**Background**
Builders of small handling and assembly machines need a compact AC servo motor to drive light axes directly from an existing amplifier in the cabinet. The motor bolts to a machine plate. Its two cables belong to the machine and are laid before the motor is fitted.

**Goals**
- 50 W at 3,000 rpm on the 220 V class; 4,500 rpm at most.
- 0.16 N m continuous and 0.48 N m peak torque.
- Position feedback of 17 bits a turn, sent digitally on a 5 V supply.
- No brake.
- Shaft load of 76 N radial at the middle of the shaft end, and 39 N axial either way.

**Constraints**
- Mounting face: pilot 30 h7, 2.5 mm high; four M3 bolts on a 45 mm circle, put in from the motor's side.
- Shaft end: 8 h6, round, ending 25 mm from the mounting face.
- Room: 48 mm wide, 60 mm high over the cable outlets, 100 mm behind the mounting face.
- Mass: at most 500 g with two short cable ends.
- Cables: power 5 mm thick, four AWG22 cores; feedback 4.4 mm thick, two screened AWG26 pairs. Both must come off at the motor, leave on the same side and run toward the mounting face. The feedback cable may bend to five diameters.
- Environment: IP65, air up to 40 °C, on an aluminium plate of 250 x 250 x 6 mm.
- Power connections: creepage to IEC 60664-1, 2.5 mm at 250 V.
- Volume: 20,000 a year. It is a middle-priced product.
- The maker builds small electric motors. Series tools can be paid for, but the line has no labour for aligning the feedback device by hand.

## Design

**What the machine asks of the shaft**

0.16 N m x 314 rad/s is 50 W, so the rotor can drive the shaft end directly. The 76 N load acts 12.5 mm ahead of the mounting face. With bearing centres 5.5 and 46.9 mm behind that face, the rear bearing carries 76 x 18 / 41.4 = 33 N and the front one 109 N.

**Torque within 100 mm**

1. *Magnets.* Ten neodymium magnets, about 2 mm thick, sit on a laminated core 22 mm long. Ferrite gives about a third of the flux and would need a stack near 66 mm, which takes the motor to about 135 mm. Glass tape wraps the magnets and leaves 0.35 mm of air in the 18 mm stator bore.

2. *Separate teeth.* A one-piece stator ring would have slot openings of 1.1 mm, and a winding needle would need a free lane in each slot. I stamp twelve single teeth in 0.5 mm electrical steel, wind each in the open, then close and weld the ring. Half-sheared dimples lock the sheets into packs in the die.

3. *Winding.* Each tooth carries 59 turns of 0.25 mm wire, with four coils in series a phase. I estimate 0.18 N m/A, so rated torque takes 0.9 A and peak 2.7 A. Back EMF at 4,500 rpm is 0.18 / √3 x 471 = 49 V between lines, well below the supply. A phase has 5.1 ohm cold, so the copper loss is 3 x 0.9² x 5.1 = 12 W, or about 16 W warm. Current density is 0.9 / 0.049 = 18 A/mm². That is high, and is the price of the short stack; if the winding passes the 130 °C of its PET liners, the stack must grow.

**A frame that carries heat and lets bolts in**

4. *Metal.* Flange, housing, bearing plate and cover are die-cast in A380 aluminium. Zinc casts as readily, but would add about 80 g to the 56 g housing alone and break the mass limit.

5. *Housing shape.* It is fully square for its first 5.5 mm, which gives ears for the M3 bolts, and relieved at the corners behind them. An extrusion would have to be milled away at four corners on every motor. The relief clears an M3 cap head by 0.28 mm.

6. *Separate front flange.* The screws that hold the front bearing stand on a 24 mm circle. In a one-piece housing they could not be reached through the 18 mm stator bore. With a loose flange they are tightened before the motor is closed.

7. *Stator seat.* The welded ring is bonded into a 36 mm bore against a shoulder. A 1.5 mm spring pin in a keyway clocks it and bears its torque.

**Keeping the shaft in place**

8. *Bearings.* A 698 in front is fixed; a 696 behind floats against a 25 N wave spring. The spring alone would yield to a 39 N push. A circlip and a collar therefore hold the front inner ring, and a stamped retainer clamps the outer ring. The bearing stands 0.2 mm proud of its boss, so the retainer always lands on it.

9. *Shaft.* It is C45, ground, and should be hardened under the seal. The worst section is the 7.7 mm grinding relief under the front bearing's rear edge: 1,300 N mm / 45 mm³ = 29 MPa. A notch factor of 3 makes it 87 MPa, against a fatigue limit of about 250 MPa.

**Feedback without hand alignment**

10. *Encoder.* One step of 17 bits is 9.9 arcsec. An optical disc with a 10 mm track radius, set 0.01 mm off centre, errs by about 206 arcsec, and it must be kept free of grease. I use a magnet on the shaft's end and a sensor on the axis that may stand 0.3 mm off centre. Each finished motor turns against a master encoder, and its error table and commutation zero are stored on its board.

11. *Magnet mount.* The hub is brass, and its 2.5 mm web keeps the magnet off the steel shaft. A moulded ring with guide posts places the board.

**Two cables on one side**

12. *Outlets on top.* A hood laid on the back would add 12.2 mm and bring the motor to 100.7 mm. On top, two hoods give 54.4 mm of height. They are offset and shouldered in opposite directions, so the feedback cable can swing past the power hood on a 22 mm radius.

13. *Sockets.* Under each hood, pins stand in a moulded base and take a flat keyed plug. Power pins at 3.8 mm pitch in 1.05 mm holes leave 2.75 mm of surface between them. The earth pin mates first. Two teeth in the hood and two on the base grip the cable jacket.

14. *Seals.* Three O-rings are squeezed by a fifth on the body's spigots. A lip seal runs on the shaft, its open side outward. Foam gaskets squeezed from 1.5 to 1 mm and rubber grommets close the hoods.

**Making 20,000 a year**

- Castings: bores, faces and threads are machined; housing and cover are painted.
- Teeth, rotor sheets and retainer: progressive dies.
- Hoods, bases, plugs, insulators and encoder ring: moulded in PBT-GF30 V0, with 1° of draft on most walls.
- Slot liners and end ring: die-cut PET film. Gaskets: die-cut EPDM foam.
- Shaft, balance rings and hub: turned.
- Cover screws: headed to order, M2 x 41. A counterbore deep enough for stock screws would break out into the tapering corner relief.
- Bought: bearings, seals, magnets, contacts, circlip, springs and the other screws.

**Leads inside**

Three PTFE leads run from a ring board on the stator to the power socket and are glued down, so that no free stretch can reach the shaft. The earth lead passes through the bearing plate to its own screw. The plate otherwise keeps power and signal chambers apart. Five wires link the encoder board to its socket, with slack enough to plug them while the cover is held off.

**Order of assembly and service**

1. Wind the teeth, weld the ring, solder on the ring board with its leads, tape and varnish.
2. Drive the pin into the housing, bond the stator in from the rear and fit the power socket.
3. Build and balance the rotor; hang the retainer on it and press on the bearings.
4. Seat the rotor in the flange, screw down the retainer and stick on its film ring.
5. Guide the rotor into the stator and tighten the four front screws.
6. Fit the bearing plate and earth lug, then hub, encoder ring and board.
7. Fit the encoder socket, plug and hood to the cover, plug in the encoder lead and close the cover.
8. Fit the power plug and its hood, and calibrate.

Two screws free a cable hood; four free the cover and give access to the encoder.

**Check against the brief**

- 50 W, 0.16 and 0.48 N m: to be tested. I expect the winding near 90 °C at rated load, still to be worked out for the given plate and 40 °C air; the current density makes this the first test.
- 4,500 rpm on 220 V: voltage met, 49 V; running to be tested.
- 17 bits: resolution and accuracy to be tested. The sensor's pin assignment must be checked against its data sheet before release, and the controller's program is still to be written. The board is wired for RS-485 on 5 V; the amplifier's protocol has to be asked of the buyer.
- 76 N radial and 39 N axial: shaft stress is low, 87 of 250 MPa; bearing life to be worked out with the spring's 25 N added, then tested.
- No brake: met.
- Pilot, shaft end and bolt circle: met as drawn, 30 h7 x 2.5 mm, 8 h6 x 25 mm and four holes on 45 mm.
- Room: met, at 42 of 48 mm wide, 54.4 of 60 mm high and 90.6 of 100 mm behind the face, screw heads included.
- Mass: about 450 g with short cables, an estimate; to be weighed.
- Cables: both detach and run forward. The feedback cable clears the power hood's rear corner only if its 22 mm bend starts inside its own hood: calculate the gap with its tolerances, and cut back that corner if too little is left. The jacket grip needs a pull test.
- IP65 and 40 °C air: to be tested. The encoder board may reach 90 °C, so its controller must be a 105 °C grade.
- Creepage: met between the power pins, 2.75 mm against 2.5 mm, and from their recessed solder cups to the housing, about 2.6 mm; not yet shown on the ring board, where the paths must be measured on the layout. The whole winding gets a voltage test.
- No hand alignment: met by ring, guide posts and hub, whose play is 0.05 + 0.05 + 0.03 = 0.13 mm of the 0.3 mm allowed. The stored table waits for the controller's program.
- Cost: not costed; due before the series tools are ordered.

design.py (build123d, millimetres) builds the pieces and their assembly, and ends with product, the parts list, where each made piece names the folder of its shop programs. Its other words: bodies: what moves as one, the first standing still; joins: how the copies of a body hold; joints: a tree, each at 0 in the pose drawn; after: joints that move first; flexible: thin and springy; order: each copy with the way it comes from, and how far; show: about six seconds of the product at work; stands: false if it is held, hung or bolted down; mounted: what a wall, door or bench holds; carries: the load of its use; yearly: how many are made in a year; spec: the ratings, loads, sizes and flows of such a product; drives: what moves each axis; tools: tool points with their payload; harnesses: wires and cables with their ends, holds and runs, cut to length; tolerances: datums, sizes and fits that matter, by piece. Part 1 of 2:

FILE: design.py
"""AC servo motor, 50 W, 220 V, 3000 rpm: twelve slots, ten poles, 17-bit magnetic encoder, no brake."""
from math import cos, radians, sin, tan

from build123d import *


# Motor pieces have z rearward along the shaft and y up. A station is a distance behind the mounting face.
# Hood pieces have z up and y rearward, from the middle of the nose at the skirt's lower edge.

# Body
FRAME, CORNER = 42, 3
HALF = FRAME / 2
RELIEF, RELIEF_ROOT = 12.8, {fillet: 3.3, chamfer: 4}  # corner reliefs: the round ones clear the head of an M3 ISO 4762 bolt, the flat ones its key
FLANGE_END, EAR_END, HOUSING_END, PLATE_END, COVER_END = 6, 11.5, 47, 53, 88.5
HOUSING_L, PLATE_T, COVER_L = HOUSING_END - FLANGE_END, PLATE_END - HOUSING_END, COVER_END - PLATE_END
EAR_T = EAR_END - FLANGE_END
HOUSING_EDGE, PLATE_EDGE, COVER_EDGE, CORNER_BLEND, RELIEF_BLEND, BACK_BLEND = 0.6, 1, 1.3, 0.8, 1, 0.4
OUTER_DRAFT, POCKET_DRAFT, COVER_DRAFT, CORE_DRAFT, PLASTIC_DRAFT = 1.5, 4, 0.8, 1.7, 1
LEAD_IN = 0.3
GATE_SINK = 0.5  # a gated face stands back from its neighbour, to clear the vestige
BORE = 36  # takes the stator and the three spigots
SPIGOT_D, SPIGOT_L, SPIGOT_SEAT = BORE - 0.03, 2.6, 3.2
O_RING_D, O_RING_CORD, O_GROOVE_D, O_GROOVE_W = 34, 1, 34.4, 1.3  # squeezed by a fifth

# Mounting face: pilot 30 h7, four M3 bolts on a 45 circle
PILOT_D, PILOT_H, PILOT_CHAMFER, PILOT_RELIEF_R, PILOT_RELIEF_DEPTH = 29.99, 2.5, 0.4, 0.5, 0.2
MOUNT_CIRCLE, MOUNT_HOLE = 45, 3.4
SHAFT_OPENING = 11

# Screws: front and cover screws stand in opposite pinwheels
SCREW_CIRCLE, PINWHEEL = 42, 30
NOTCH_W, NOTCH_DEPTH = 6, 3.6
PLATE_SCREW_CIRCLE, PLATE_PINWHEEL, COUNTERBORE_D, COUNTERBORE_DEPTH = 40.6, 28.5, 4.3, 2.3
PITCH = {2: 0.4, 2.5: 0.45, 3: 0.5}
CLEARANCE = {2: 2.4, 2.5: 2.9}
PAN_HEAD = {2: (4, 1.6), 2.5: (5, 2.1)}  # ISO 7045
CAP_HEAD = {2: (3.8, 1.5)}  # ISO 4762: diameter, key
SUNK_HEAD = {2: (4.48, 1.3)}  # ISO 10642: diameter, key
SET_THREAD, SET_L, SET_KEY = 3, 4, 1.5  # ISO 4026
LOCK_WASHER = {2: (2.1, 4.4, 0.5), 2.5: (2.6, 5.1, 0.6)}  # DIN 127
COVER_SCREW_L, COVER_SCREW_THREAD, COVER_SCREW_SHANK, CROSS = 41, 8, 1.74, (2.2, 0.6, 1)  # longer than stock M2 screws
FRONT_TAP, PLATE_TAP, RETAINER_TAP, HOOD_TAP, SHAFT_TAP = 6, 5.2, 5.2, 3.4, 6.5  # depths of the blind threads
# Screws without a lock washer go in with thread locker. Torques, N m: hub 0.5, M2.5 0.4, M2 0.2, retainer 0.15, hoods and their bases 0.1

# Bearings and seal: bore, outside, width. The bearings are ordered 2Z C3: shielded, greased for 150 C, with clearance for their tight journals
FRONT_BEARING, REAR_BEARING, SEAL = (8, 19, 6), (6, 15, 5), (8, 15, 3)  # 698, 696 and a lip seal
FRONT_RACE, REAR_RACE = (11.5, 3.2), (8.9, 2.6)  # outside of the inner ring, ball
SEAT_FIT, JOURNAL_FIT = 0.01, 0.004  # H7 and k5
LIMITS = {"30 h7": (29.979, 30), "8 h6": (7.991, 8), "8 k5": (8.001, 8.007), "6 k5": (6.001, 6.006)}  # ISO 286
SEAL_AT, FRONT_BEARING_AT, REAR_BEARING_AT = -1.7, 2.5, 44.4
FRONT_BEARING_END, REAR_BEARING_END = FRONT_BEARING_AT + FRONT_BEARING[2], REAR_BEARING_AT + REAR_BEARING[2]
SHAFT_RING_GROOVE, SHAFT_RING_T, RING_PLAY = 7.6, 0.8, 0.1  # DIN 471
# The front bearing stands proud of its boss by the pinch, so that the retainer clamps its outer ring and takes rearward thrust without play
RETAINER_D, RETAINER_BORE, RETAINER_T, RETAINER_CIRCLE, RETAINER_PINCH = 31, 16.6, 1.5, 24, 0.2
FRONT_BOSS_END, RETAINER_END = FRONT_BEARING_END - RETAINER_PINCH, FRONT_BEARING_END + RETAINER_T
WAVE_OD, WAVE_ID, WAVE_T, WAVE_TURNS, WAVE_GAP = 14.6, 11.6, 0.25, 3, 2.6  # 5.2 long when free; 25 N, within 3 N over the tolerances

# Inside of flange, bearing plate and cover
FRONT_BOSS_D, FLANGE_WEB, RIB_T, RIB_ROOT, RIBS = 23.6, 5, 4.5, 0.8, 6  # every other rib takes a screw of the retainer
POCKET_D, REAR_BOSS_D, PLATE_WEB, PLATE_OPENING, REGISTER_D = 31.4, 19, 4, 9.5, 32
# The earth lug passes through the plate and is screwed to its back
EARTH_R, EARTH_ANGLE, EARTH_LUG_T, LUG_HOLE, LUG_HOLE_R, LUG_HOLE_ANGLE = 10.8, -4, 0.8, 6, 12.6, 62
COVER_ROOM_D, COVER_BACK = 34.6, 4
PAD_H = 0.2

# Stator
SLOTS, STATOR_BORE, SHEET, SHEETS, STACK_AT = 12, 18, 0.5, 44, 14.5
STACK_L, SLOT_ANGLE = SHEET * SHEETS, 360 / SLOTS
STACK_END, STACK_MID = STACK_AT + STACK_L, STACK_AT + STACK_L / 2
STATOR_D, STATOR_STOP_D = BORE - 0.06, 35  # the welded ring is bonded in, against a shoulder
TOOTH_W, YOKE_AT, SHOE_AT, SHOE_TIP, SHOE_W, SLOT_R = 2.6, 15.2, 9.8, 9.4, 3.6, 0.3
TONGUE_AT, TONGUE_R, WELD_GROOVE_R, PEG_AT, PEG_HOLE = 16.8, 0.45, 0.3, 15.9, 1
# A spring pin ISO 8752, driven flush under the power hood, runs in the top tooth's keyway: it clocks the stator and bears its torque
STATOR_PIN_D, STATOR_PIN_L, STATOR_PIN_AT = 1.5, 4, 32
STATOR_KEYWAY_W, STATOR_KEYWAY_AT = STATOR_PIN_D + 0.2, HALF - STATOR_PIN_L - 0.1
# Half-sheared dimples lock the sheets of a tooth, or of the rotor, into a pack as they are blanked
DIMPLE_D, DIMPLE_H, TOOTH_DIMPLES, CORE_DIMPLE_CIRCLE = 1, 0.25, (10.8, 13.4), 11.2
# A liner laps both insulators, and its flap folds over the coil: two films lie between neighbours, with 0.4 to spare
LINER_T, LINER_BEND, LINER_SHOE_LEG, LINER_LAP, FLAP_PLAY, FLAP_TIP = 0.125, 0.2, 1.2, 1.7, 0.07, 10.1
SADDLE_W, SADDLE_R = TOOTH_W + 2 * LINER_T, 0.5  # over the liners
SADDLE_H = LINER_LAP + SADDLE_R
COIL_OUTER = YOKE_AT - LINER_T
CHEEK_T, CHEEK_W, CHEEK_H, BLOCK_W, POST_T, POST_W, POST_H = 0.85, 4.4, 3.3, 7.8, 1.2, 1.8, 4
WIRE_D, OVER_ENAMEL, WIRE_PITCH, LAYER_TURNS = 0.25, 0.29, 0.31, (15, 14, 11, 11, 8)  # IEC 60317-13 grade 2; 59 turns a coil give 0.18 N m/A when warm
LEAD_BEND, EASE_ANGLE = 0.5, 5
COIL_SIDE, COIL_END = STACK_L + 2 * LINER_LAP, SADDLE_W - 2 * SADDLE_R
PIN_D, PIN_SEAT, PIN_L, PIN_CIRCLE, PIN_FLOOR = 0.8, 0.85, 4.6, 32.4, 1  # bonded in
RING_BOARD_OD, RING_BOARD_ID, RING_BOARD_T, PIN_HOLE = STATOR_STOP_D - 0.3, 18.6, 1, 1.2  # the insulators end flush with its rim
RING_BOARD_AT = STACK_END + POST_H
# film where end turns and pins come within 1.5 of the frame: a ring on the retainer, a tape round the stator's rear end, folded in over the pins
END_RING_BORE, END_RING_D, END_RING_T, TAPE_W, TAPE_T, TAPE_GLUE, TAPE_FOLD = 17.8, 33, 0.25, 7, 0.1, 0.03, 2
TAPE_END = STACK_END + PIN_FLOOR + PIN_L + TAPE_GLUE + TAPE_T
# each phase from its lead to the star point: tooth, sense
PHASES = {"U": ((6, -1), (5, 1), (11, -1), (0, 1)), "V": ((7, -1), (8, 1), (1, 1), (2, -1)), "W": ((9, 1), (10, -1), (3, -1), (4, 1))}
LEAD_PAD_R, LEAD_HOLE = 10.7, 1
LEAD_PADS = {phase: (tooth - sense / 4) * SLOT_ANGLE for phase, ((tooth, sense), *_) in PHASES.items()}

# Rotor
POLES, CORE_FLATS, CORE_BORE, MAGNET_OD, MAGNET_W, WRAP_T = 10, 13, 9, 17.1, 4.1, 0.1  # 0.35 of air
BALANCE_D, BALANCE_BORE, BALANCE_T = 13, CORE_BORE, 3
KEYWAY_W, KEYWAY_FLOOR, KEY_PLAY = 2, 3.85, 0.1  # core and rings slide on and are bonded; a tab in each sheet keys the core

# Shaft: 8 h6, 25 from the mounting face
SHAFT_D, SHAFT_OUT, SHAFT_CHAMFER, SHAFT_THREAD = 7.995, 25, 0.5, 3
COLLAR_D, CORE_SEAT_D, NECK_D, STUB_D, SHAFT_END = 10.5, CORE_BORE - 0.05, 7.6, 5, 60
COLLAR_END, CORE_SEAT_END, STUB_AT = STACK_AT - BALANCE_T, STACK_END + BALANCE_T + 0.5, REAR_BEARING_END + 1
STUB_PLAY, STUB_FLAT, STUB_FLAT_L, STUB_CENTRE = 0.02, 2, 5, 2

# Encoder: a sensor on the axis reads a magnet 1.4 off its face, and may stand 0.3 off centre. Each finished motor is turned against
# a master encoder, and the error of one turn is stored on its board as a table, with the commutation zero
HUB_D, HUB_BORE_L, HUB_L, HUB_SCREW_AT = 13, 6, 11, 3.4
DISC_D, DISC_T, DISC_GLUE = 10, 2.5, 0.04
HUB_AT = SHAFT_END - HUB_BORE_L
BRACKET_D, BRACKET_WALL, BRACKET_H, COLUMN_D, COLUMN_CIRCLE = REGISTER_D - 0.1, 2, 14.5, 5, 26.4
GUIDE_D, GUIDE_HOLE, GUIDE_CIRCLE, GUIDE_ANGLES, DOWEL_ANGLE, GUIDE_L = 1.4, 1.5, 29.6, (150, 30), 270, 2
ENCODER_BOARD_D, ENCODER_BOARD_T, BOARD_SCREW_HOLE = 33, 1.6, 2.2
ENCODER_BOARD_AT = PLATE_END + BRACKET_H
ENCODER_NETS = {"+5V": "red", "GND": "black", "SD+": "blue", "SD-": "violet", "SCREEN": "grey"}  # RS-485, half duplex

# Hoods: straight on one side, with a shoulder toward +x (power) or -x (encoder), so that the cables pass each other
POWER, ENCODER = 1, -1
HOOD_L, HOOD_W, NOSE_W, HOOD_H, HOOD_BEVEL, HOOD_BLEND = 27.5, 20.2, 14, 11.2, 3.4, 0.8
SKIRT_H, SKIRT_STEP, SKIRT_FRONT_STEP, SKIRT_BLEND, HOOD_LIFT = 2.8, 0.6, 0.2, 0.5, 1
NECK_AT, NECK_R, SHOULDER_R, SHOULDER_ANGLE = {POWER: 1.3, ENCODER: 0.8}, 4, 7.5, {POWER: 45, ENCODER: 55}
MOUTH_W, MOUTH_AT = 7, 4.7
RECESS_W, RECESS_FLOOR, SCREW_SEAT, SCREW_INSET = 4.5, 3, 2.4, 3
HOOD_AT = {POWER: (-5.5, 24.5, FRAME + HOOD_LIFT), ENCODER: (5.8, 59.7, FRAME + PAD_H + HOOD_LIFT)}
HOOD_SCREW_AT = {POWER: (9.6, 24.8), ENCODER: (11, 24.2)}
HOOD_WALL, SKIRT_WALL, COLUMN_WALL, FOOT_D, LAND_D, MOULD_PLAY = 1.5, 1.5, 1, 4.2, 6.2, 0.15
# Skirt, socket base and grommet all stand on one gasket of closed-cell EPDM, and squeeze it by a third
GASKET_T, GASKET_INSET, BASE_T = 1.5, 0.6, 1.8
BASE_SCREW_AT, BASE_SCREW_SEAT = (8, 11.5), 1.5  # holds the base while the hood is off
# The machine's cables: 4 x AWG22, and two screened pairs of AWG26, which pass the power hood on a radius of five diameters
CABLE_D = {POWER: 5, ENCODER: 4.4}
# The grommet is a sixth thinner in its groove
GROOVE_W, GROOVE_AT, GROOVE_L = 9.8, 1.2, 2.2
GROMMET_W, GROMMET_L, GROMMET_BORE, GROMMET_SKIN = 9.2, 2.6, 4.2, 0.8
# Behind it two teeth of the hood bite into the jacket, right over two of the base's anvil, which stands on the motor
GRIP_AT, GRIP_L, GRIP_TOOTH, GRIP_BITE, ANVIL_FOOT_D = GROOVE_AT + GROOVE_L, 2.8, 0.9, 0.45, 3
ROOM_AT = GRIP_AT + GRIP_L

# Under each hood: a row of size 20 pins (1 mm), and a flat plug that takes the cable's cores from the front.
# The power pins keep 2.7 of creepage (IEC 60664-1: 2.5 at 250 V); the first pin, earth, mates first and parts last
SOCKET_AT, ROW_END, CONTACT_PITCH, CONTACT_COUNT, EARTH_LEAD = 18.5, 9, {POWER: 3.8, ENCODER: 2.7}, {POWER: 4, ENCODER: 5}, 0.8
COLLAR_W, COLLAR_H, WINDOW_R, WINDOW_PLAY = 4.2, 3.8, 1.6, 0.2
CONTACT_D, CONTACT_L, BARREL_D, CONTACT_PLAY, CUP_D, CUP_L = 1, 5, 1.6, 0.05, 1.1, 2.4  # sealed in with epoxy
CELL_W, CELL_H, CRIMP_L, BARB, PLUG_WALL, PLUG_FRONT = 1.8, 3.4, 3.4, 0.04, 0.8, 4
FENCE_W, FENCE_T, FENCE_H, PLUG_KEY_W, FIN_W, FIN_T = 7, 1.2, 4.6, 1.4, 7, 1.2
PLUG_H, PLUG_END = CELL_H + 2 * PLUG_WALL, CELL_W / 2 + PLUG_WALL + 0.1

UP = (Align.CENTER, Align.CENTER, Align.MIN)
DOWN = (Align.CENTER, Align.CENTER, Align.MAX)


def polar(radius, angle):
    return radius * cos(radians(angle)), radius * sin(radians(angle))


def circle_of(diameter, count, first):
    return [polar(diameter / 2, first + k * 360 / count) for k in range(count)]


def lean(height, draft):
    return height * tan(radians(draft))


MOUNT_HOLES = circle_of(MOUNT_CIRCLE, 4, 45)
FRONT_SCREWS = circle_of(SCREW_CIRCLE, 4, PINWHEEL)
COVER_SCREWS = circle_of(SCREW_CIRCLE, 4, -PINWHEEL)
PLATE_SCREWS = circle_of(PLATE_SCREW_CIRCLE, 4, PLATE_PINWHEEL)
ENCODER_SCREWS = circle_of(COLUMN_CIRCLE, 3, 90)
GUIDES = [polar(GUIDE_CIRCLE / 2, angle) for angle in GUIDE_ANGLES]
DOWEL = polar(GUIDE_CIRCLE / 2, DOWEL_ANGLE)
EARTH, LUG_WAY = polar(EARTH_R, EARTH_ANGLE), polar(LUG_HOLE_R, LUG_HOLE_ANGLE)
RETAINER_SCREWS = circle_of(RETAINER_CIRCLE, RIBS // 2, 180 / RIBS)
CORE_DIMPLES = circle_of(CORE_DIMPLE_CIRCLE, POLES // 2, 90)
ANVIL = (0, GRIP_AT + MOULD_PLAY + ANVIL_FOOT_D / 2)
STATOR_PIN = (0, HALF, STATOR_PIN_AT - FLANGE_END)
WINDING_PINS = circle_of(PIN_CIRCLE, 2 * SLOTS, -SLOT_ANGLE / 4)


def hood_screws(hand):
    front, rear = HOOD_SCREW_AT[hand]
    return [(hand * (SCREW_INSET - NOSE_W / 2), front), (hand * (HOOD_W - NOSE_W / 2 - SCREW_INSET), rear)]


def base_screw(hand):
    return hand * BASE_SCREW_AT[0], BASE_SCREW_AT[1]


def base_feet(hand):
    return (base_screw(hand), FOOT_D), (ANVIL, ANVIL_FOOT_D)


def contacts(hand):
    return sorted((hand * (ROW_END - k * CONTACT_PITCH[hand]), SOCKET_AT) for k in range(CONTACT_COUNT[hand]))


def contact_seats(hand):
    return [(x, y, EARTH_LEAD if (hand, k) == (POWER, 0) else 0) for k, (x, y) in enumerate(contacts(hand))]


def row_length(hand):
    return (CONTACT_COUNT[hand] - 1) * CONTACT_PITCH[hand]


def socket_centre(hand):
    return hand * (ROW_END - row_length(hand) / 2), SOCKET_AT


def window_size(hand, play=WINDOW_PLAY):
    return row_length(hand) + COLLAR_W + play, COLLAR_W + play


def under_hood(hand, spot, station):
    """A spot of a hood's plan, on top of the motor piece that begins at this station."""
    x, y, z = HOOD_AT[hand]
    return -(x + spot[0]), z - HOOD_LIFT - HALF, y + spot[1] - station


def top_face(at):
    return Plane(at, x_dir=(1, 0, 0), z_dir=(0, 1, 0))


# Outlines and features that several pieces share

def square_outline(inset=0.0):
    with BuildSketch() as outline:
        Rectangle(FRAME - 2 * inset, FRAME - 2 * inset)
        chamfer(outline.vertices(), CORNER - inset * (2 - 2 ** 0.5))
        fillet(outline.vertices(), CORNER_BLEND - inset)
    return outline.sketch


def relieved_outline(edge, inset=0.0, root=chamfer):
    with BuildSketch() as outline:
        Rectangle(FRAME - 2 * inset, 2 * (RELIEF - inset))
        Rectangle(2 * (RELIEF - inset), FRAME - 2 * inset)
        root([v for v in outline.vertices() if abs(abs(v.X) - abs(v.Y)) < 0.01], RELIEF_ROOT[root] + inset * (2 - 2 ** 0.5))
        if root is chamfer:
            fillet([v for v in outline.vertices() if max(abs(v.X), abs(v.Y)) < HALF - inset - 0.01], RELIEF_BLEND + inset)
        fillet([v for v in outline.vertices() if max(abs(v.X), abs(v.Y)) > HALF - inset - 0.01], edge - inset)
    return outline.sketch


def hood_outline(hand, side=0.0, front=0.0, rear=0.0):
    """A hood's plan, set in from the skirt at its sides and ends."""
    angle = SHOULDER_ANGLE[hand]
    bends = (NECK_R + SHOULDER_R) * (1 - cos(radians(angle)))
    with BuildSketch() as outline:
        with BuildLine():
            nose = Line((NOSE_W / 2 - side, front), (NOSE_W / 2 - side, NECK_AT[hand]))
            neck = JernArc(nose @ 1, nose % 1, NECK_R + side, -angle)
            ramp = PolarLine(neck @ 1, (HOOD_W - NOSE_W - bends) / sin(radians(angle)), 90 - angle)
            shoulder = JernArc(ramp @ 1, ramp % 1, SHOULDER_R - side, angle)
            Polyline(shoulder @ 1, ((shoulder @ 1).X, HOOD_L - rear), (side - NOSE_W / 2, HOOD_L - rear), (side - NOSE_W / 2, front), nose @ 0)
        make_face()
        if hand == ENCODER:
            mirror(about=Plane.YZ, mode=Mode.REPLACE)
    return outline.sketch


def rebate_outline(hand, play=0.0):
    """What the sealing rim of a hood encloses."""
    with BuildSketch() as outline:
        add(hood_outline(hand, SKIRT_WALL + play, 0, SKIRT_WALL + play))
        add(recess_outline(hand, LAND_D + 2 * play), mode=Mode.SUBTRACT)
        Rectangle(2 * HOOD_W, 2 * (ROOM_AT + play), mode=Mode.SUBTRACT)
        # the corner ahead of the front screw
        with Locations(hood_screws(hand)[0]):
            Rectangle(LAND_D + 2 * play, 2 * LAND_D, align=(Align.CENTER, Align.MAX), mode=Mode.SUBTRACT)
    return outline.sketch


def recess_outline(hand, width):
    """Two slots that run out sideways from a hood's screws; the rear one takes the whole corner."""
    run = 2 * SCREW_INSET
    with BuildSketch() as outline:
        for (x, y), way, back in zip(hood_screws(hand), (-hand, hand), (0, run)):
            with Locations((x + way * run / 2, y + back / 2)):
                RectangleRounded(width + run, width + back, width / 2) if back else SlotCenterToCenter(run, width)
    return outline.sketch


def arch_outline(width):
    with BuildSketch() as outline:
        with BuildLine():
            crown = CenterArc((0, MOUTH_AT), width / 2, 0, 180)
            foot = width / 2 + lean(MOUTH_AT, PLASTIC_DRAFT)
            Polyline(crown @ 1, (-foot, 0), (foot, 0), crown @ 0)
        make_face()
    return outline.sketch


def half_section(*corners):
    """The half section of a round piece, from corners (diameter, z) or (diameter, z, chamfer)."""
    with BuildSketch(Plane.XZ) as section:
        Polygon(*[(d / 2, z) for d, z, *_ in corners], align=None)
        for d, z, size in (corner for corner in corners if len(corner) == 3):
            chamfer(section.vertices().sort_by_distance((d / 2, z, 0))[0], size)
    return section.sketch


def spigot(shoulder, way):
    """Corners of a spigot, from the O-ring groove at its shoulder to its lead-in."""
    land = shoulder + way * O_GROOVE_W
    return [(O_GROOVE_D, shoulder), (O_GROOVE_D, land), (SPIGOT_D, land), (SPIGOT_D, shoulder + way * SPIGOT_L, LEAD_IN)]


def drill_depth(thread, depth):
    return depth + 2 * PITCH[thread]


def tapped_hole(thread, depth):
    """A tapped hole down from z = 0, with its tap drill and the drill's point."""
    core, drilled = thread - PITCH[thread], drill_depth(thread, depth)
    with BuildPart() as hole:
        revolve(half_section((0, 0), (thread, 0), (thread, -depth), (core, -depth), (core, -drilled), (0, -drilled - lean(core / 2, 20))))
    return hole.part


# Body

def make_front_flange():
    seat, seal_seat = FRONT_BEARING[1] + SEAT_FIT, SEAL[1]
    spigot_end = FLANGE_END + SPIGOT_L
    with BuildPart() as flange:
        extrude(Pos(0, 0, FLANGE_END) * square_outline(), -FLANGE_END, taper=OUTER_DRAFT)
        revolve(half_section((0, -PILOT_H), (PILOT_D, -PILOT_H, PILOT_CHAMFER), (PILOT_D, 0), (0, 0)))
        revolve(half_section((0, FLANGE_END), *spigot(FLANGE_END, 1), (POCKET_D, spigot_end), (POCKET_D, FRONT_BOSS_END), (0, FRONT_BOSS_END)))
        add(flange_pockets(), mode=Mode.SUBTRACT)
        with Locations((0, 0, PILOT_RELIEF_DEPTH - PILOT_RELIEF_R)):
            Torus(PILOT_D / 2 + PILOT_RELIEF_R + 0.03, PILOT_RELIEF_R, mode=Mode.SUBTRACT)
        # seats of the seal and the bearing, and the retainer's threads
        revolve(half_section((0, -PILOT_H), (SHAFT_OPENING, -PILOT_H), (SHAFT_OPENING, SEAL_AT), (seal_seat, SEAL_AT),
                             (seal_seat, FRONT_BEARING_AT, LEAD_IN), (seat, FRONT_BEARING_AT),
                             (seat, FRONT_BOSS_END - LEAD_IN), (seat + 2 * LEAD_IN, FRONT_BOSS_END), (0, FRONT_BOSS_END)), mode=Mode.SUBTRACT)
        rear = tapped_hole(2, RETAINER_TAP)
        with Locations(*[(x, y, FRONT_BOSS_END) for x, y in RETAINER_SCREWS]):
            add(rear, mode=Mode.SUBTRACT)
        with Locations(*MOUNT_HOLES):
            Hole(MOUNT_HOLE / 2)
        with Locations(*FRONT_SCREWS):
            Hole(CLEARANCE[2.5] / 2)
    return flange.part


def flange_pockets():
    """What the die leaves hollow in the flange: four screw notches in front, a ribbed ring behind."""
    depth = FRONT_BOSS_END + 1 - FLANGE_WEB
    flare = 2 * lean(depth, POCKET_DRAFT)
    with BuildPart() as pockets:
        revolve(half_section((FRONT_BOSS_D, FLANGE_WEB), (POCKET_D, FLANGE_WEB), (POCKET_D + flare, FLANGE_WEB + depth), (FRONT_BOSS_D - flare, FLANGE_WEB + depth)))
        for k in range(RIBS // 2):
            with BuildSketch(Plane.XY.offset(FLANGE_WEB - 1)):
                Rectangle(FRAME, RIB_T + 2 * lean(1, POCKET_DRAFT), rotation=(k + 0.5) * 360 / RIBS)
            extrude(amount=depth + 2, taper=POCKET_DRAFT, mode=Mode.SUBTRACT)
        fillet(pockets.edges().filter_by_position(Axis.Z, 0, FRONT_BOSS_END).filter_by(lambda e: is_crease(pockets.part, e)), RIB_ROOT)
        with BuildSketch(Plane.XY.offset(-1)):
            with PolarLocations(0, 4):
                with Locations(Vector(FRONT_SCREWS[0]) + (NOTCH_W / 2, 0)):
                    SlotCenterToCenter(NOTCH_W, NOTCH_W + 2 * lean(1, POCKET_DRAFT))
        extrude(amount=NOTCH_DEPTH + 1, taper=POCKET_DRAFT)
    return pockets.part


def make_bearing_retainer():
    with BuildPart() as retainer:
        Cylinder(RETAINER_D / 2, RETAINER_T, align=UP)
        Hole(RETAINER_BORE / 2)
        with Locations(*[(x, y, RETAINER_T) for x, y in RETAINER_SCREWS]):
            CounterSinkHole(CLEARANCE[2] / 2, SUNK_HEAD[2][0] / 2, counter_sink_angle=90)
    return retainer.part


def make_stator_housing():
    stop = STACK_AT - FLANGE_END
    with BuildPart() as housing:
        extrude(square_outline(), EAR_T)
        extrude(relieved_outline(HOUSING_EDGE, root=fillet), HOUSING_L)
        # the flange's seat, the stator's shoulder and the stator's bore
        revolve(half_section((0, 0), (BORE + 2 * LEAD_IN, 0), (BORE, LEAD_IN), (BORE, SPIGOT_SEAT), (STATOR_STOP_D, SPIGOT_SEAT), (STATOR_STOP_D, stop),
                             (BORE, stop), (BORE, HOUSING_L - LEAD_IN), (BORE + 2 * LEAD_IN, HOUSING_L), (0, HOUSING_L)), mode=Mode.SUBTRACT)
        with Locations(*MOUNT_HOLES):
            Hole(MOUNT_HOLE / 2)
        front, rear, top = tapped_hole(2.5, FRONT_TAP), tapped_hole(2, PLATE_TAP), tapped_hole(2, HOOD_TAP)
        with Locations(*[Location(at, (180, 0, 0)) for at in FRONT_SCREWS]):
            add(front, mode=Mode.SUBTRACT)
        with Locations(*[(x, y, HOUSING_L) for x, y in PLATE_SCREWS]):
            add(rear, mode=Mode.SUBTRACT)
        with Locations(top_face(under_hood(POWER, hood_screws(POWER)[0], FLANGE_END))):
            add(top, mode=Mode.SUBTRACT)
        # window for the motor lead, the socket base's thread and the stator pin's hole
        with BuildSketch(top_face(under_hood(POWER, socket_centre(POWER), FLANGE_END))):
            RectangleRounded(*window_size(POWER), WINDOW_R)
        with BuildSketch(top_face(under_hood(POWER, base_screw(POWER), FLANGE_END))):
            Circle(2 / 2)
        with BuildSketch(top_face(STATOR_PIN)):
            Circle(STATOR_PIN_D / 2)
        extrude(amount=-HALF / 2, mode=Mode.SUBTRACT)
    return housing.part


def plate_pocket():
    """The ring round the rear bearing's boss, in which the motor lead lies."""
    floor, mouth = PLATE_T - PLATE_WEB, -SPIGOT_L - 1
    flare = 2 * lean(floor - mouth, POCKET_DRAFT)
    with BuildPart() as pocket:
        revolve(half_section((REAR_BOSS_D, floor), (POCKET_D, floor), (POCKET_D + flare, mouth), (REAR_BOSS_D - flare, mouth)))
        fillet(pocket.edges().group_by(Axis.Z)[-1], 0.4)
    return pocket.part


def make_bearing_plate():
    seat, floor = REAR_BEARING[1] + SEAT_FIT, REAR_BEARING_END + WAVE_GAP - HOUSING_END
    with BuildPart() as plate:
        loft([relieved_outline(PLATE_EDGE), Pos(0, 0, PLATE_T) * relieved_outline(PLATE_EDGE, lean(PLATE_T, OUTER_DRAFT))], ruled=True)
        revolve(half_section((0, 0), *spigot(0, -1), (0, -SPIGOT_L)))
        revolve(half_section((REGISTER_D, PLATE_T), *spigot(PLATE_T, 1), (REGISTER_D, PLATE_T + SPIGOT_L, LEAD_IN)))
        add(plate_pocket(), mode=Mode.SUBTRACT)
        # seat of the floating bearing and its wave spring
        revolve(half_section((0, -SPIGOT_L), (seat + 2 * LEAD_IN, -SPIGOT_L), (seat, LEAD_IN - SPIGOT_L), (seat, floor),
                             (PLATE_OPENING, floor), (PLATE_OPENING, PLATE_T), (0, PLATE_T)), mode=Mode.SUBTRACT)
        with Locations(*[(x, y, PLATE_T) for x, y in PLATE_SCREWS]):
            CounterBoreHole(CLEARANCE[2] / 2, COUNTERBORE_D / 2, COUNTERBORE_DEPTH)
        with Locations(*COVER_SCREWS, *ENCODER_SCREWS):
            Hole(2 / 2)
        with Locations(EARTH):
            Hole(2.5 / 2)
        with Locations(LUG_WAY):
            Hole(LUG_HOLE / 2)
        with Locations((*DOWEL, PLATE_T)):
            Cylinder(GUIDE_HOLE / 2, GUIDE_L + 0.5, align=DOWN, mode=Mode.SUBTRACT)
        top = tapped_hole(2, HOOD_TAP)
        with Locations(top_face(under_hood(POWER, hood_screws(POWER)[1], HOUSING_END))):
            add(top, mode=Mode.SUBTRACT)
    return plate.part


def cover_shell(stock=0.0):
    """The cover as cast, with the level pad for its hood, and longer at the mouth by its stock."""
    depth = COVER_L - COVER_BACK
    with BuildPart() as shell:
        loft([Pos(0, 0, z) * relieved_outline(COVER_EDGE, lean(z, COVER_DRAFT)) for z in (-stock, COVER_L)], ruled=True)
        fillet(shell.edges().group_by(Axis.Z)[-1], BACK_BLEND)
        pad = Plane(under_hood(ENCODER, (0, 0), PLATE_END), x_dir=(-1, 0, 0), z_dir=(0, 1, 0))
        extrude(pad * hood_outline(ENCODER, GASKET_INSET, GASKET_INSET, GASKET_INSET), COVER_BACK, dir=(0, -1, 0))
        revolve(half_section((0, -stock), (COVER_ROOM_D + 2 * lean(stock, CORE_DRAFT), -stock), (COVER_ROOM_D - 2 * lean(depth, CORE_DRAFT), depth), (0, depth)), mode=Mode.SUBTRACT)
        fillet(shell.edges().filter_by(GeomType.CIRCLE).filter_by_position(Axis.Z, depth - 0.01, depth + 0.01), 1.5)
    return shell.part


def make_rear_cover():
    with BuildPart() as cover:
        add(cover_shell())
        revolve(half_section((0, 0), (BORE + 2 * LEAD_IN, 0), (BORE, LEAD_IN), (BORE, SPIGOT_SEAT), (0, SPIGOT_SEAT)), mode=Mode.SUBTRACT)
        with Locations(*COVER_SCREWS):
            Hole(CLEARANCE[2] / 2)
        top = tapped_hole(2, HOOD_TAP)
        with Locations(*[top_face(under_hood(ENCODER, at, PLATE_END)) for at in hood_screws(ENCODER)]):
            add(top, mode=Mode.SUBTRACT)
        # window for the encoder lead, and the socket base's thread
        with BuildSketch(top_face(under_hood(ENCODER, socket_centre(ENCODER), PLATE_END))):
            RectangleRounded(*window_size(ENCODER), WINDOW_R)
        with BuildSketch(top_face(under_hood(ENCODER, base_screw(ENCODER), PLATE_END))):
            Circle(2 / 2)
        extrude(amount=-HALF / 2, mode=Mode.SUBTRACT)
    return cover.part


def screw_blank(shank):
    """Half section of a cover screw, with the pan head of ISO 7045."""
    head, height = PAN_HEAD[2]
    with BuildSketch(Plane.XZ) as section:
        with BuildLine():
            side = Polyline((0.29 * head, height), (0, height), (0, -COVER_SCREW_L), (shank / 2 - 0.2, -COVER_SCREW_L), (shank / 2, 0.2 - COVER_SCREW_L),
                            (shank / 2, 0), (head / 2, 0), (head / 2, 0.45 * height))
            TangentArc(side @ 1, side @ 0, tangent=(0, 1))
        make_face()
    return section.sketch


def cross_outline():
    with BuildSketch() as cross:
        Rectangle(*CROSS[:2])
        Rectangle(*CROSS[:2], rotation=90)
    return cross.sketch


def make_cover_screw():
    with BuildPart() as screw:
        revolve(screw_blank(COVER_SCREW_SHANK))
        revolve(half_section((0, -COVER_SCREW_L), (2, -COVER_SCREW_L, 0.3), (2, COVER_SCREW_THREAD - COVER_SCREW_L), (0, COVER_SCREW_THREAD - COVER_SCREW_L)))
        extrude(Pos(0, 0, PAN_HEAD[2][1]) * cross_outline(), -CROSS[2], mode=Mode.SUBTRACT)
    return screw.part


# Hoods

def hood_level(hand, z, side, front, rear):
    draft = lean(z, PLASTIC_DRAFT)
    return Pos(0, 0, z) * hood_outline(hand, side + draft, front + draft, rear + draft)


def hood_outside(hand):
    with BuildPart() as outside:
        levels = ((SKIRT_H, 0), (HOOD_H - HOOD_BEVEL, 0), (HOOD_H, HOOD_BEVEL))
        loft([hood_level(hand, z, SKIRT_STEP + bevel, SKIRT_FRONT_STEP, SKIRT_STEP) for z, bevel in levels], ruled=True)
        fillet(outside.edges().filter_by_position(Axis.Z, SKIRT_H + 0.1, HOOD_H + 1).filter_by(lambda e: is_crease(outside.part, e)), HOOD_BLEND)
        loft([hood_level(hand, z, 0, 0, 0) for z in (0, SKIRT_H)], ruled=True)
        fillet(outside.edges().filter_by_position(Axis.Z, 0.1, SKIRT_H - 0.1).filter_by(lambda e: is_crease(outside.part, e)), SKIRT_BLEND)
        depth = HOOD_H - RECESS_FLOOR + 1
        recesses = recess_outline(hand, RECESS_W + 2 * lean(depth, PLASTIC_DRAFT))
        extrude(Pos(0, 0, HOOD_H + 1) * recesses, -depth, taper=PLASTIC_DRAFT, mode=Mode.SUBTRACT)
        with Locations(*[(x, y, SCREW_SEAT) for x, y in hood_screws(hand)]):
            Cylinder(FOOT_D / 2, RECESS_FLOOR - SCREW_SEAT, align=UP, mode=Mode.SUBTRACT)
    return outside.part


def is_crease(part, edge):
    one, other = [face.normal_at(edge @ 0.5) for face in part.faces() if edge in face.edges()]
    return one.get_angle(other) > 10


def hood_inside(hand):
    """The room in a hood: a rebate for the base, the socket's room, the grommet's groove, the mouth and the cable's grip."""
    wall, roof = SKIRT_STEP + HOOD_WALL, HOOD_H - HOOD_WALL
    bevel = HOOD_BEVEL - HOOD_WALL * (2 - 2 ** 0.5)
    with BuildPart() as inside:
        loft([hood_level(hand, z, wall + more, 0, wall) for z, more in ((0, 0), (roof - bevel, 0), (roof, bevel))], ruled=True)
        split(bisect_by=Plane((0, ROOM_AT, 0), z_dir=(0, 1, -lean(1, PLASTIC_DRAFT))))
        columns = recess_outline(hand, RECESS_W + 2 * COLUMN_WALL + 2 * lean(HOOD_H - RECESS_FLOOR, PLASTIC_DRAFT))
        extrude(Pos(0, 0, HOOD_H) * columns, -HOOD_H, taper=PLASTIC_DRAFT, mode=Mode.SUBTRACT)
        # the power hood's front column is one with the wall of the grip
        if hand == POWER:
            with BuildSketch(Plane((GRIP_BITE - CABLE_D[hand] / 2, 0, HOOD_H))):
                Rectangle(NOSE_W / 2, HOOD_SCREW_AT[hand][0], align=(Align.MAX, Align.MIN))
            extrude(amount=-HOOD_H, taper=PLASTIC_DRAFT, mode=Mode.SUBTRACT)
        extrude(rebate_outline(hand), BASE_T, dir=(0, 0, 1))
        for width, start, end in ((MOUTH_W, -1, GROOVE_AT), (GROOVE_W, GROOVE_AT, GRIP_AT), (CABLE_D[hand] - 2 * GRIP_BITE, GROOVE_AT, ROOM_AT + 0.6),
                                  (CABLE_D[hand], GRIP_AT + GRIP_TOOTH, ROOM_AT - GRIP_TOOTH)):
            extrude(Plane.XZ.offset(-start) * arch_outline(width), end - start, dir=(0, 1, 0))
    return inside.part


def hood(hand):
    with BuildPart() as shell:
        add(hood_outside(hand))
        add(hood_inside(hand), mode=Mode.SUBTRACT)
        # two feet land on the motor and set the gasket's squeeze
        with Locations(*hood_screws(hand)):
            Cylinder(FOOT_D / 2, HOOD_LIFT, align=DOWN)
            Hole(CLEARANCE[2] / 2)
    return shell.part


def make_power_hood():
    return hood(POWER)


def make_encoder_hood():
    return hood(ENCODER)


def socket_base(hand):
    """Closes a window and holds the pins in an insulating collar; carries the plug's guide and the anvil of the cable's grip."""
    x, y = socket_centre(hand)
    anvil_w, anvil_h = CABLE_D[hand] - 2 * (GRIP_BITE + MOULD_PLAY), MOUTH_AT - CABLE_D[hand] / 2
    with BuildPart() as base:
        extrude(rebate_outline(hand, MOULD_PLAY), BASE_T, dir=(0, 0, 1))
        # the rear edge takes the gate
        split(bisect_by=Plane((0, HOOD_L - SKIRT_WALL - MOULD_PLAY - GATE_SINK, 0), z_dir=(0, -1, 0)))
        with BuildSketch(Plane((x, y, 0))):
            RectangleRounded(*window_size(hand, 0), WINDOW_R)
        extrude(amount=-COLLAR_H, taper=PLASTIC_DRAFT / 2)
        # a slotted fence takes the plug's key, and keeps a reversed plug off the pins
        with BuildSketch(Plane((x, y + PLUG_END + MOULD_PLAY + FENCE_T / 2, BASE_T))):
            Rectangle(FENCE_W, FENCE_T)
            Rectangle(PLUG_KEY_W + 2 * MOULD_PLAY, FENCE_T, mode=Mode.SUBTRACT)
        extrude(amount=FENCE_H, taper=PLASTIC_DRAFT)
        # anvil and its teeth
        with BuildSketch(Plane((*ANVIL, 0))):
            Rectangle(anvil_w, ANVIL_FOOT_D + MOULD_PLAY)
        extrude(amount=anvil_h, taper=PLASTIC_DRAFT)
        with BuildSketch(Plane((0, GRIP_AT + MOULD_PLAY + GRIP_L / 2, anvil_h))):
            with GridLocations(0, GRIP_L - GRIP_TOOTH, 1, 2):
                Rectangle(anvil_w - 2 * MOULD_PLAY, GRIP_TOOTH)
        extrude(amount=GRIP_BITE, taper=PLASTIC_DRAFT)
        # two feet pass the gasket and land on the motor
        for spot, d in base_feet(hand):
            with Locations(spot):
                Cylinder(d / 2, HOOD_LIFT, align=DOWN)
        with Locations((*base_screw(hand), BASE_T)):
            CounterBoreHole(CLEARANCE[2] / 2, FOOT_D / 2, BASE_T - BASE_SCREW_SEAT)
        with Locations(*contact_seats(hand)):
            Hole((CONTACT_D + CONTACT_PLAY) / 2)
            Cylinder((BARREL_D + CONTACT_PLAY) / 2, COLLAR_H + EARTH_LEAD, align=DOWN, mode=Mode.SUBTRACT)
    return base.part


def make_power_socket_base():
    return socket_base(POWER)


def make_encoder_socket_base():
    return socket_base(ENCODER)


def plug(hand):
    """Its contacts are crimped to the cable's cores and pushed into their cells from the front. The hood's roof keeps it down by its fin."""
    x, y = socket_centre(hand)
    with BuildPart() as body:
        with BuildSketch(Plane((x, y + PLUG_END, 0))):
            Rectangle(row_length(hand) + 2 * PLUG_END, PLUG_FRONT + PLUG_END, align=(Align.CENTER, Align.MAX))
            Rectangle(PLUG_KEY_W, 2 * FENCE_T)
        extrude(amount=PLUG_H, taper=PLASTIC_DRAFT)
        with BuildSketch(Plane((x, y, PLUG_H))):
            Rectangle(FIN_W, FIN_T)
        extrude(amount=HOOD_H - HOOD_WALL - MOULD_PLAY - BASE_T - PLUG_H, taper=PLASTIC_DRAFT)
        with Locations(*contacts(hand)):
            with Locations((0, CELL_W / 2, PLUG_WALL)):
                Box(CELL_W, PLUG_FRONT + CELL_W, CELL_H, align=(Align.CENTER, Align.MAX, Align.MIN), mode=Mode.SUBTRACT)
            Cone(CONTACT_D / 2 + LEAD_IN, CONTACT_D / 2 + CONTACT_PLAY, PLUG_WALL, align=UP, mode=Mode.SUBTRACT)
    return body.part


def make_power_plug():
    return plug(POWER)


def make_encoder_plug():
    return plug(ENCODER)


def hood_gasket(hand):
    with BuildPart() as gasket:
        with BuildSketch():
            add(hood_outline(hand, GASKET_INSET, GASKET_INSET, GASKET_INSET))
            add(recess_outline(hand, FOOT_D), mode=Mode.SUBTRACT)
            with Locations(socket_centre(hand)):
                RectangleRounded(*window_size(hand, 0), WINDOW_R, mode=Mode.SUBTRACT)
            for spot, d in base_feet(hand):
                with Locations(spot):
                    Circle(d / 2, mode=Mode.SUBTRACT)
        extrude(amount=GASKET_T, dir=(0, 0, 1))
    return gasket.part


def make_power_gasket():
    return hood_gasket(POWER)


def make_encoder_gasket():
    return hood_gasket(ENCODER)


def make_grommet():
    """Its skin keeps the hood shut until a cable is pushed through."""
    with BuildPart() as grommet:
        extrude(arch_outline(GROMMET_W), GROMMET_L, dir=(0, 0, 1))
        with Locations((0, MOUTH_AT, GROMMET_SKIN)):
            Cylinder(GROMMET_BORE / 2, GROMMET_L, align=UP, mode=Mode.SUBTRACT)
        chamfer(grommet.faces().sort_by(Axis.Z)[-1].inner_wires()[0].edges(), 0.5)
    return grommet.part


# Stator; its pieces lie along +x from the motor's axis

def make_stator_lamination():
    edge = SLOT_ANGLE / 2
    side = [(STATOR_BORE / 2 - 1, SHOE_W / 2), (SHOE_TIP, SHOE_W / 2), (SHOE_AT, TOOTH_W / 2), (YOKE_AT, TOOTH_W / 2), (YOKE_AT, lean(YOKE_AT, edge)), polar(HALF, edge)]
    with BuildPart() as lamination:
        with BuildSketch() as tooth:
            Polygon(*[(x, -y) for x, y in side], *side[::-1], align=None)
            fillet([v for v in tooth.vertices() if abs(v.Y) < SHOE_W / 2 - 0.01], SLOT_R)
            Circle(STATOR_D / 2, mode=Mode.INTERSECT)
            Circle(STATOR_BORE / 2, mode=Mode.SUBTRACT)
            with Locations(polar(TONGUE_AT, edge)):
                Circle(TONGUE_R)
            with Locations(polar(TONGUE_AT, -edge)):
                Circle(TONGUE_R + 0.01, mode=Mode.SUBTRACT)
            # the seams between the teeth lie sunk in grooves
            with Locations(polar(STATOR_D / 2, edge), polar(STATOR_D / 2, -edge)):
                Circle(WELD_GROOVE_R, mode=Mode.SUBTRACT)
            add(stator_keyway(), mode=Mode.SUBTRACT)
            with Locations((PEG_AT, 0)):
                Circle(PEG_HOLE / 2, mode=Mode.SUBTRACT)
        extrude(amount=SHEET)
        with Locations(*[(x, 0) for x in TOOTH_DIMPLES]):
            Cylinder(DIMPLE_D / 2, SHEET + DIMPLE_H, align=UP)
            Cylinder(DIMPLE_D / 2, DIMPLE_H, align=UP, mode=Mode.SUBTRACT)
    return lamination.part


def stator_keyway():
    with BuildSketch() as keyway:
        with Locations((STATOR_KEYWAY_AT, 0)):
            RectangleRounded(STATOR_PIN_L, STATOR_KEYWAY_W, SLOT_R, align=(Align.MIN, Align.CENTER))
    return keyway.sketch


def make_tooth_insulator():
    with BuildPart() as insulator:
        # saddle for the end turns, as wide as the tooth, so that the liners run on along it
        with Locations(((SHOE_AT + YOKE_AT) / 2, 0)):
            Box(YOKE_AT - SHOE_AT + CHEEK_T, TOOTH_W, SADDLE_H, align=UP)
        fillet(insulator.edges().filter_by(Axis.X).group_by(Axis.Z)[-1], SADDLE_R)
        # pin block, rounded to pass the housing's shoulder, and inner cheek
        for x, thick, wide in ((YOKE_AT + BLOCK_W / 2, BLOCK_W, BLOCK_W), (SHOE_AT - CHEEK_T / 2, CHEEK_T, CHEEK_W)):
            with BuildSketch(Plane((x, 0, 0))):
                Rectangle(thick, wide)
            extrude(amount=CHEEK_H, taper=PLASTIC_DRAFT / 2)
        Cone(RING_BOARD_OD / 2, RING_BOARD_OD / 2 - lean(CHEEK_H, PLASTIC_DRAFT), CHEEK_H, align=UP, mode=Mode.INTERSECT)
        extrude(Pos(0, 0, CHEEK_H) * stator_keyway(), -CHEEK_H, taper=PLASTIC_DRAFT / 2, mode=Mode.SUBTRACT)
        # the post that the connection board lies on
        with BuildSketch(Plane(((YOKE_AT + STATOR_KEYWAY_AT) / 2, 0, CHEEK_H))):
            Rectangle(POST_T, POST_W)
        extrude(amount=POST_H - CHEEK_H, taper=PLASTIC_DRAFT)
        with Locations((PEG_AT, 0)):
            Cylinder((PEG_HOLE - 0.1) / 2, 3 * SHEET, align=DOWN)
        chamfer(insulator.edges().group_by(Axis.Z)[0], 0.15)
        # the last sheet's dimples keep it from swivelling
        with Locations(*[(x, 0) for x in TOOTH_DIMPLES]):
            Cylinder((DIMPLE_D + 0.1) / 2, SHEET, align=UP, mode=Mode.SUBTRACT)
        with Locations(*[(x, y, PIN_FLOOR) for x, y in WINDING_PINS[:2]]):
            Cylinder(PIN_SEAT / 2, CHEEK_H, align=UP, mode=Mode.SUBTRACT)
    return insulator.part


def beside_slot_middle(x, gap):
    return x, lean(x, SLOT_ANGLE / 2) - gap / cos(radians(SLOT_ANGLE / 2))


def liner_corners(inset):
    """From the shoe's leg along tooth and yoke to the flap's tip, set in from the film's outer face."""
    return [(SHOE_AT + inset, TOOTH_W / 2 + LINER_SHOE_LEG), (SHOE_AT + inset, TOOTH_W / 2 + inset), (YOKE_AT - inset, TOOTH_W / 2 + inset),
            beside_slot_middle(YOKE_AT - inset, FLAP_PLAY + inset), beside_slot_middle(FLAP_TIP, FLAP_PLAY + inset)]


def creased_film(outer, inner):
    with BuildPart() as liner:
        with BuildSketch() as channel:
            Polygon(*outer, *inner[::-1], align=None)
            for corners, radius in ((inner, LINER_BEND), (outer, LINER_BEND + LINER_T)):
                fillet([channel.vertices().sort_by_distance(corner)[0] for corner in corners[1:-1]], radius)
        extrude(amount=STACK_L / 2 + LINER_LAP, both=True)
    return liner.part


def make_slot_liner():
    return creased_film(liner_corners(0), liner_corners(LINER_T))


def make_end_ring():
    return ring(END_RING_BORE, END_RING_D, END_RING_T)


def make_bore_tape():
    bore = RING_BOARD_OD + 2 * TAPE_GLUE
    outside, mouth, edge = bore + 2 * TAPE_T, bore - 2 * TAPE_FOLD, TAPE_FOLD - TAPE_W
    with BuildPart() as tape:
        revolve(half_section((bore, edge), (outside, edge), (outside, 0), (mouth, 0), (mouth, -TAPE_T), (bore, -TAPE_T)))
    return tape.part


def coil_turns():
    """Each turn's corner radius, its step along the tooth, and its climb to the next layer. Layers run inward and outward in turn."""
    return [(SADDLE_R + (layer + 0.5) * WIRE_PITCH, -WIRE_PITCH * (-1) ** layer, WIRE_PITCH * (turn == count - 1))
            for layer, count in enumerate(LAYER_TURNS) for turn in range(count)]


def coil_leads():
    """Corners of the start and the finish: along the slot, over the pin block, and hooked round a pin."""
    level, hook, first = STACK_L / 2 + CHEEK_H + WIRE_PITCH / 2, (PIN_D + WIRE_PITCH) / 2, COIL_OUTER - WIRE_PITCH / 2
    start = (first, (SADDLE_W + WIRE_PITCH) / 2)
    finish = (first + sum(step for _, step, _ in coil_turns()), -SADDLE_W / 2 - (len(LAYER_TURNS) - 0.5) * WIRE_PITCH)
    return [[(*end, -COIL_SIDE / 2), (*end, level), (x + hook, y - hook, level), (x + hook, y + hook, level), (x - hook, y + hook, level)]
            for end, (x, y) in zip((start, finish), WINDING_PINS[1::-1])]

def coil_corner(here, before, after, bend, shift):
    """A quarter turn of the wire. One that steps along the tooth is slanted, and eased in and out by two short arcs."""
    past, ease = here + (before + after) * bend + (shift, 0, 0), lean(bend, EASE_ANGLE / 2)
    if not shift:
        return [Edge.make_tangent_arc(here, before, past)]
    first, last = here + before * ease, past - after * ease
    apex = (first + last + (before - after) * lean(bend - ease, 45 - EASE_ANGLE)) / 2
    into, out = [end + (apex - end).normalized() * ease for end in (first, last)]
    return [Edge.make_tangent_arc(*arc) for arc in ((here, before, into), (into, apex - first, out), (out, last - apex, past))]


def make_stator_coil():
    start, finish = coil_leads()
    with BuildLine() as winding:
        FilletPolyline(*start[::-1], radius=LEAD_BEND)
        # the four corners of each turn, with the straight before each; the wire steps on over the two front corners
        corners = [corner for radius, step, climb in coil_turns() for corner in (
            ((0, -1), COIL_SIDE, radius, step / 2), ((-1, 0), COIL_END, radius, step / 2),
            ((0, 1), COIL_SIDE + climb, radius, 0), ((1, 0), COIL_END, radius + climb, 0))]
        here, way = Vector(start[0]) + (0, 0, COIL_SIDE), []
        for (dy, dz), run, bend, shift in corners[:-2]:
            before, after = Vector(0, dy, dz), Vector(0, dz, -dy)
            way += [Edge.make_line(here, here + before * run), *coil_corner(here + before * run, before, after, bend, shift)]
            here += before * run + (before + after) * bend + (shift, 0, 0)
        add(way[1:])
        FilletPolyline(*finish, radius=LEAD_BEND)
    path = winding.wire()
    with BuildPart() as coil:
        with BuildSketch(Plane(path @ 0, z_dir=path % 0)):
            Circle(OVER_ENAMEL / 2)
        sweep(path=path, clean=False)
    return coil.part


def make_winding_pin():
    with BuildPart() as pin:
        Cylinder(PIN_D / 2, PIN_L, align=UP)
        chamfer(pin.edges().filter_by(GeomType.CIRCLE), 0.15)
    return pin.part


def make_connection_board():
    with BuildPart() as board:
        with BuildSketch():
            Circle(RING_BOARD_OD / 2)
            Circle(RING_BOARD_ID / 2, mode=Mode.SUBTRACT)
            with Locations(*WINDING_PINS):
                Circle(PIN_HOLE / 2, mode=Mode.SUBTRACT)
            with Locations(*[polar(LEAD_PAD_R, angle) for angle in LEAD_PADS.values()]):
                Circle(LEAD_HOLE / 2, mode=Mode.SUBTRACT)
        extrude(amount=RING_BOARD_T)
    return board.part


# Rotor

def make_shaft():
    front, rear = FRONT_BEARING[0] + JOURNAL_FIT, REAR_BEARING[0] + JOURNAL_FIT
    groove, stub = FRONT_BEARING_AT - SHAFT_RING_T - RING_PLAY, STUB_D - STUB_PLAY
    with BuildPart() as shaft:
        revolve(half_section((0, -SHAFT_OUT), (SHAFT_D, -SHAFT_OUT, SHAFT_CHAMFER), (SHAFT_D, groove), (SHAFT_RING_GROOVE, groove),
                             (SHAFT_RING_GROOVE, FRONT_BEARING_AT), (front, FRONT_BEARING_AT), *relief(front, FRONT_BEARING_END, -1)[::-1],
                             (COLLAR_D, FRONT_BEARING_END), (COLLAR_D, COLLAR_END), (CORE_SEAT_D, COLLAR_END),
                             (CORE_SEAT_D, CORE_SEAT_END, LEAD_IN), (NECK_D, CORE_SEAT_END), (NECK_D, REAR_BEARING_AT),
                             *relief(rear, REAR_BEARING_AT, 1), (rear, STUB_AT, LEAD_IN), (stub, STUB_AT), (stub, SHAFT_END, LEAD_IN), (0, SHAFT_END)))
        output, hole = Location((0, 0, -SHAFT_OUT), (180, 0, 0)), tapped_hole(SHAFT_THREAD, SHAFT_TAP)
        with Locations(output):
            add(hole, mode=Mode.SUBTRACT)
        # 60 degree centres
        for end, mouth in ((output, SHAFT_THREAD + LEAD_IN), (Pos(0, 0, SHAFT_END), STUB_CENTRE)):
            with Locations(end):
                Cone(0, mouth / 2, lean(mouth / 2, 60), align=DOWN, mode=Mode.SUBTRACT)
        # keyway for the core, open to the rear, and flat for the hub's screw
        with BuildSketch(top_face((0, KEYWAY_FLOOR, (STACK_AT + CORE_SEAT_END) / 2))):
            SlotCenterToCenter(CORE_SEAT_END - STACK_AT, KEYWAY_W, rotation=90)
        with BuildSketch(top_face((0, STUB_FLAT, SHAFT_END))):
            Rectangle(STUB_D, 2 * STUB_FLAT_L)
        extrude(amount=STUB_D, mode=Mode.SUBTRACT)
    return shaft.part


def relief(journal, shoulder, way):
    """Corners of the grinding relief at a journal's shoulder."""
    return [(journal - 0.3, shoulder), (journal - 0.3, shoulder + way * 0.9), (journal, shoulder + way * 0.9)]


def make_rotor_lamination():
    with BuildPart() as lamination:
        with BuildSketch():
            RegularPolygon(CORE_FLATS / 2, POLES, major_radius=False, rotation=180 / POLES)
            Circle(CORE_BORE / 2, mode=Mode.SUBTRACT)
            with Locations((0, KEYWAY_FLOOR + KEY_PLAY)):
                Rectangle(KEYWAY_W - KEY_PLAY, KEYWAY_W / 2, align=(Align.CENTER, Align.MIN))
        extrude(amount=SHEET)
        with Locations(*CORE_DIMPLES):
            Cylinder(DIMPLE_D / 2, SHEET + DIMPLE_H, align=UP)
            Cylinder(DIMPLE_D / 2, DIMPLE_H, align=UP, mode=Mode.SUBTRACT)
    return lamination.part


def make_magnet():
    with BuildPart() as magnet:
        with BuildSketch():
            # its sides run parallel to its neighbours'
            side = [(x, MAGNET_W / 2 + lean(x - CORE_FLATS / 2, 180 / POLES)) for x in (CORE_FLATS / 2, MAGNET_OD)]
            Polygon(*[(x, -y) for x, y in side], *side[::-1], align=None)
            Circle(MAGNET_OD / 2, mode=Mode.INTERSECT)
        extrude(amount=STACK_L)
    return magnet.part


def ring(bore, outside, width, edge=0.0):
    with BuildPart() as part:
        Cylinder(outside / 2, width, align=UP)
        Hole(bore / 2)
        if edge:
            chamfer(part.edges().filter_by(GeomType.CIRCLE), edge)
    return part.part


def make_magnet_wrap():
    return ring(MAGNET_OD, MAGNET_OD + 2 * WRAP_T, STACK_L)


def make_balance_ring():
    return ring(BALANCE_BORE, BALANCE_D, BALANCE_T, LEAD_IN)


# Encoder

def make_disc_hub():
    seat, floor = DISC_D + DISC_GLUE, HUB_L - DISC_T
    with BuildPart() as hub:
        # its web keeps the magnet away from the steel shaft
        revolve(half_section((0, HUB_BORE_L), (STUB_D, HUB_BORE_L), (STUB_D, 0, LEAD_IN), (HUB_D, 0, LEAD_IN), (HUB_D, HUB_L, LEAD_IN),
                             (seat, HUB_L, LEAD_IN), (seat, floor), (0, floor)))
        with BuildSketch(top_face((0, 0, HUB_SCREW_AT))):
            Circle(SET_THREAD / 2)
        extrude(amount=HUB_D, mode=Mode.SUBTRACT)
    return hub.part


def make_encoder_magnet():
    with BuildPart() as disc:
        Cylinder(DISC_D / 2, DISC_T, align=UP)
        chamfer(disc.edges().filter_by(GeomType.CIRCLE), LEAD_IN)
    return disc.part


def make_encoder_bracket():
    taper, inside = 2 * lean(BRACKET_H, PLASTIC_DRAFT), BRACKET_D - 2 * BRACKET_WALL
    with BuildPart() as bracket:
        revolve(half_section((inside - taper, 0), (BRACKET_D, 0, LEAD_IN), (BRACKET_D - taper, BRACKET_H), (inside, BRACKET_H)))
        # flat for the gate
        split(bisect_by=Plane((BRACKET_D / 2 - GATE_SINK, 0, 0), z_dir=(-1, 0, -lean(1, PLASTIC_DRAFT))))
        with Locations(*ENCODER_SCREWS):
            Cone(COLUMN_D / 2, (COLUMN_D - taper) / 2, BRACKET_H, align=UP)
            Cone((BOARD_SCREW_HOLE + taper) / 2, BOARD_SCREW_HOLE / 2, BRACKET_H, align=UP, mode=Mode.SUBTRACT)
        # two guide posts place the board, and a dowel clocks the bracket on the bearing plate
        with Locations(*[(x, y, BRACKET_H) for x, y in GUIDES], (*DOWEL, -GUIDE_L)):
            Cylinder(GUIDE_D / 2, GUIDE_L, align=UP)
        tips = bracket.edges().group_by(Axis.Z)
        chamfer(tips[0] + tips[-1], LEAD_IN)
    return bracket.part


def make_encoder_board():
    with BuildPart() as board:
        with BuildSketch():
            Circle(ENCODER_BOARD_D / 2)
            with Locations(*ENCODER_SCREWS):
                Circle(BOARD_SCREW_HOLE / 2, mode=Mode.SUBTRACT)
            with Locations(*GUIDES):
                Circle(GUIDE_HOLE / 2, mode=Mode.SUBTRACT)
        extrude(amount=ENCODER_BOARD_T)
    return board.part


# Standard parts

def make_pan_screw(d, length):
    head, height = PAN_HEAD[d]
    with BuildPart() as screw:
        with BuildSketch(Plane.XZ):
            with BuildLine():
                shank = Polyline((0.29 * head, height), (0, height), (0, -length), (0.38 * d, -length), (d / 2, 0.12 * d - length),
                                 (d / 2, 0), (head / 2, 0), (head / 2, 0.45 * height))
                TangentArc(shank @ 1, shank @ 0, tangent=(0, 1))
            make_face()
        revolve()
        for plane in (Plane.XZ, Plane.YZ):
            with BuildSketch(plane):
                Polygon((-0.3 * head, height), (-0.08 * head, 0.3 * height), (0.08 * head, 0.3 * height), (0.3 * head, height), align=None)
            extrude(amount=0.13 * d, both=True, mode=Mode.SUBTRACT)
    return screw.part


def make_cap_screw(d, length):
    head, key = CAP_HEAD[d]
    with BuildPart() as screw:
        revolve(half_section((0, -length), (d, -length, 0.12 * d), (d, 0), (head, 0), (head, d, 0.08 * d), (0, d)))
        with BuildSketch(Plane.XY.offset(d)):
            RegularPolygon(key / 2, 6, major_radius=False)
        extrude(amount=-0.55 * d, mode=Mode.SUBTRACT)
    return screw.part


def make_countersunk_screw(d, length):
    head, key = SUNK_HEAD[d]
    with BuildPart() as screw:
        revolve(half_section((0, -length), (d, -length, 0.1 * d), (d, (d - head) / 2), (head, 0), (0, 0)))
        with BuildSketch():
            RegularPolygon(key / 2, 6, major_radius=False)
        extrude(amount=-0.44 * d, mode=Mode.SUBTRACT)
    return screw.part
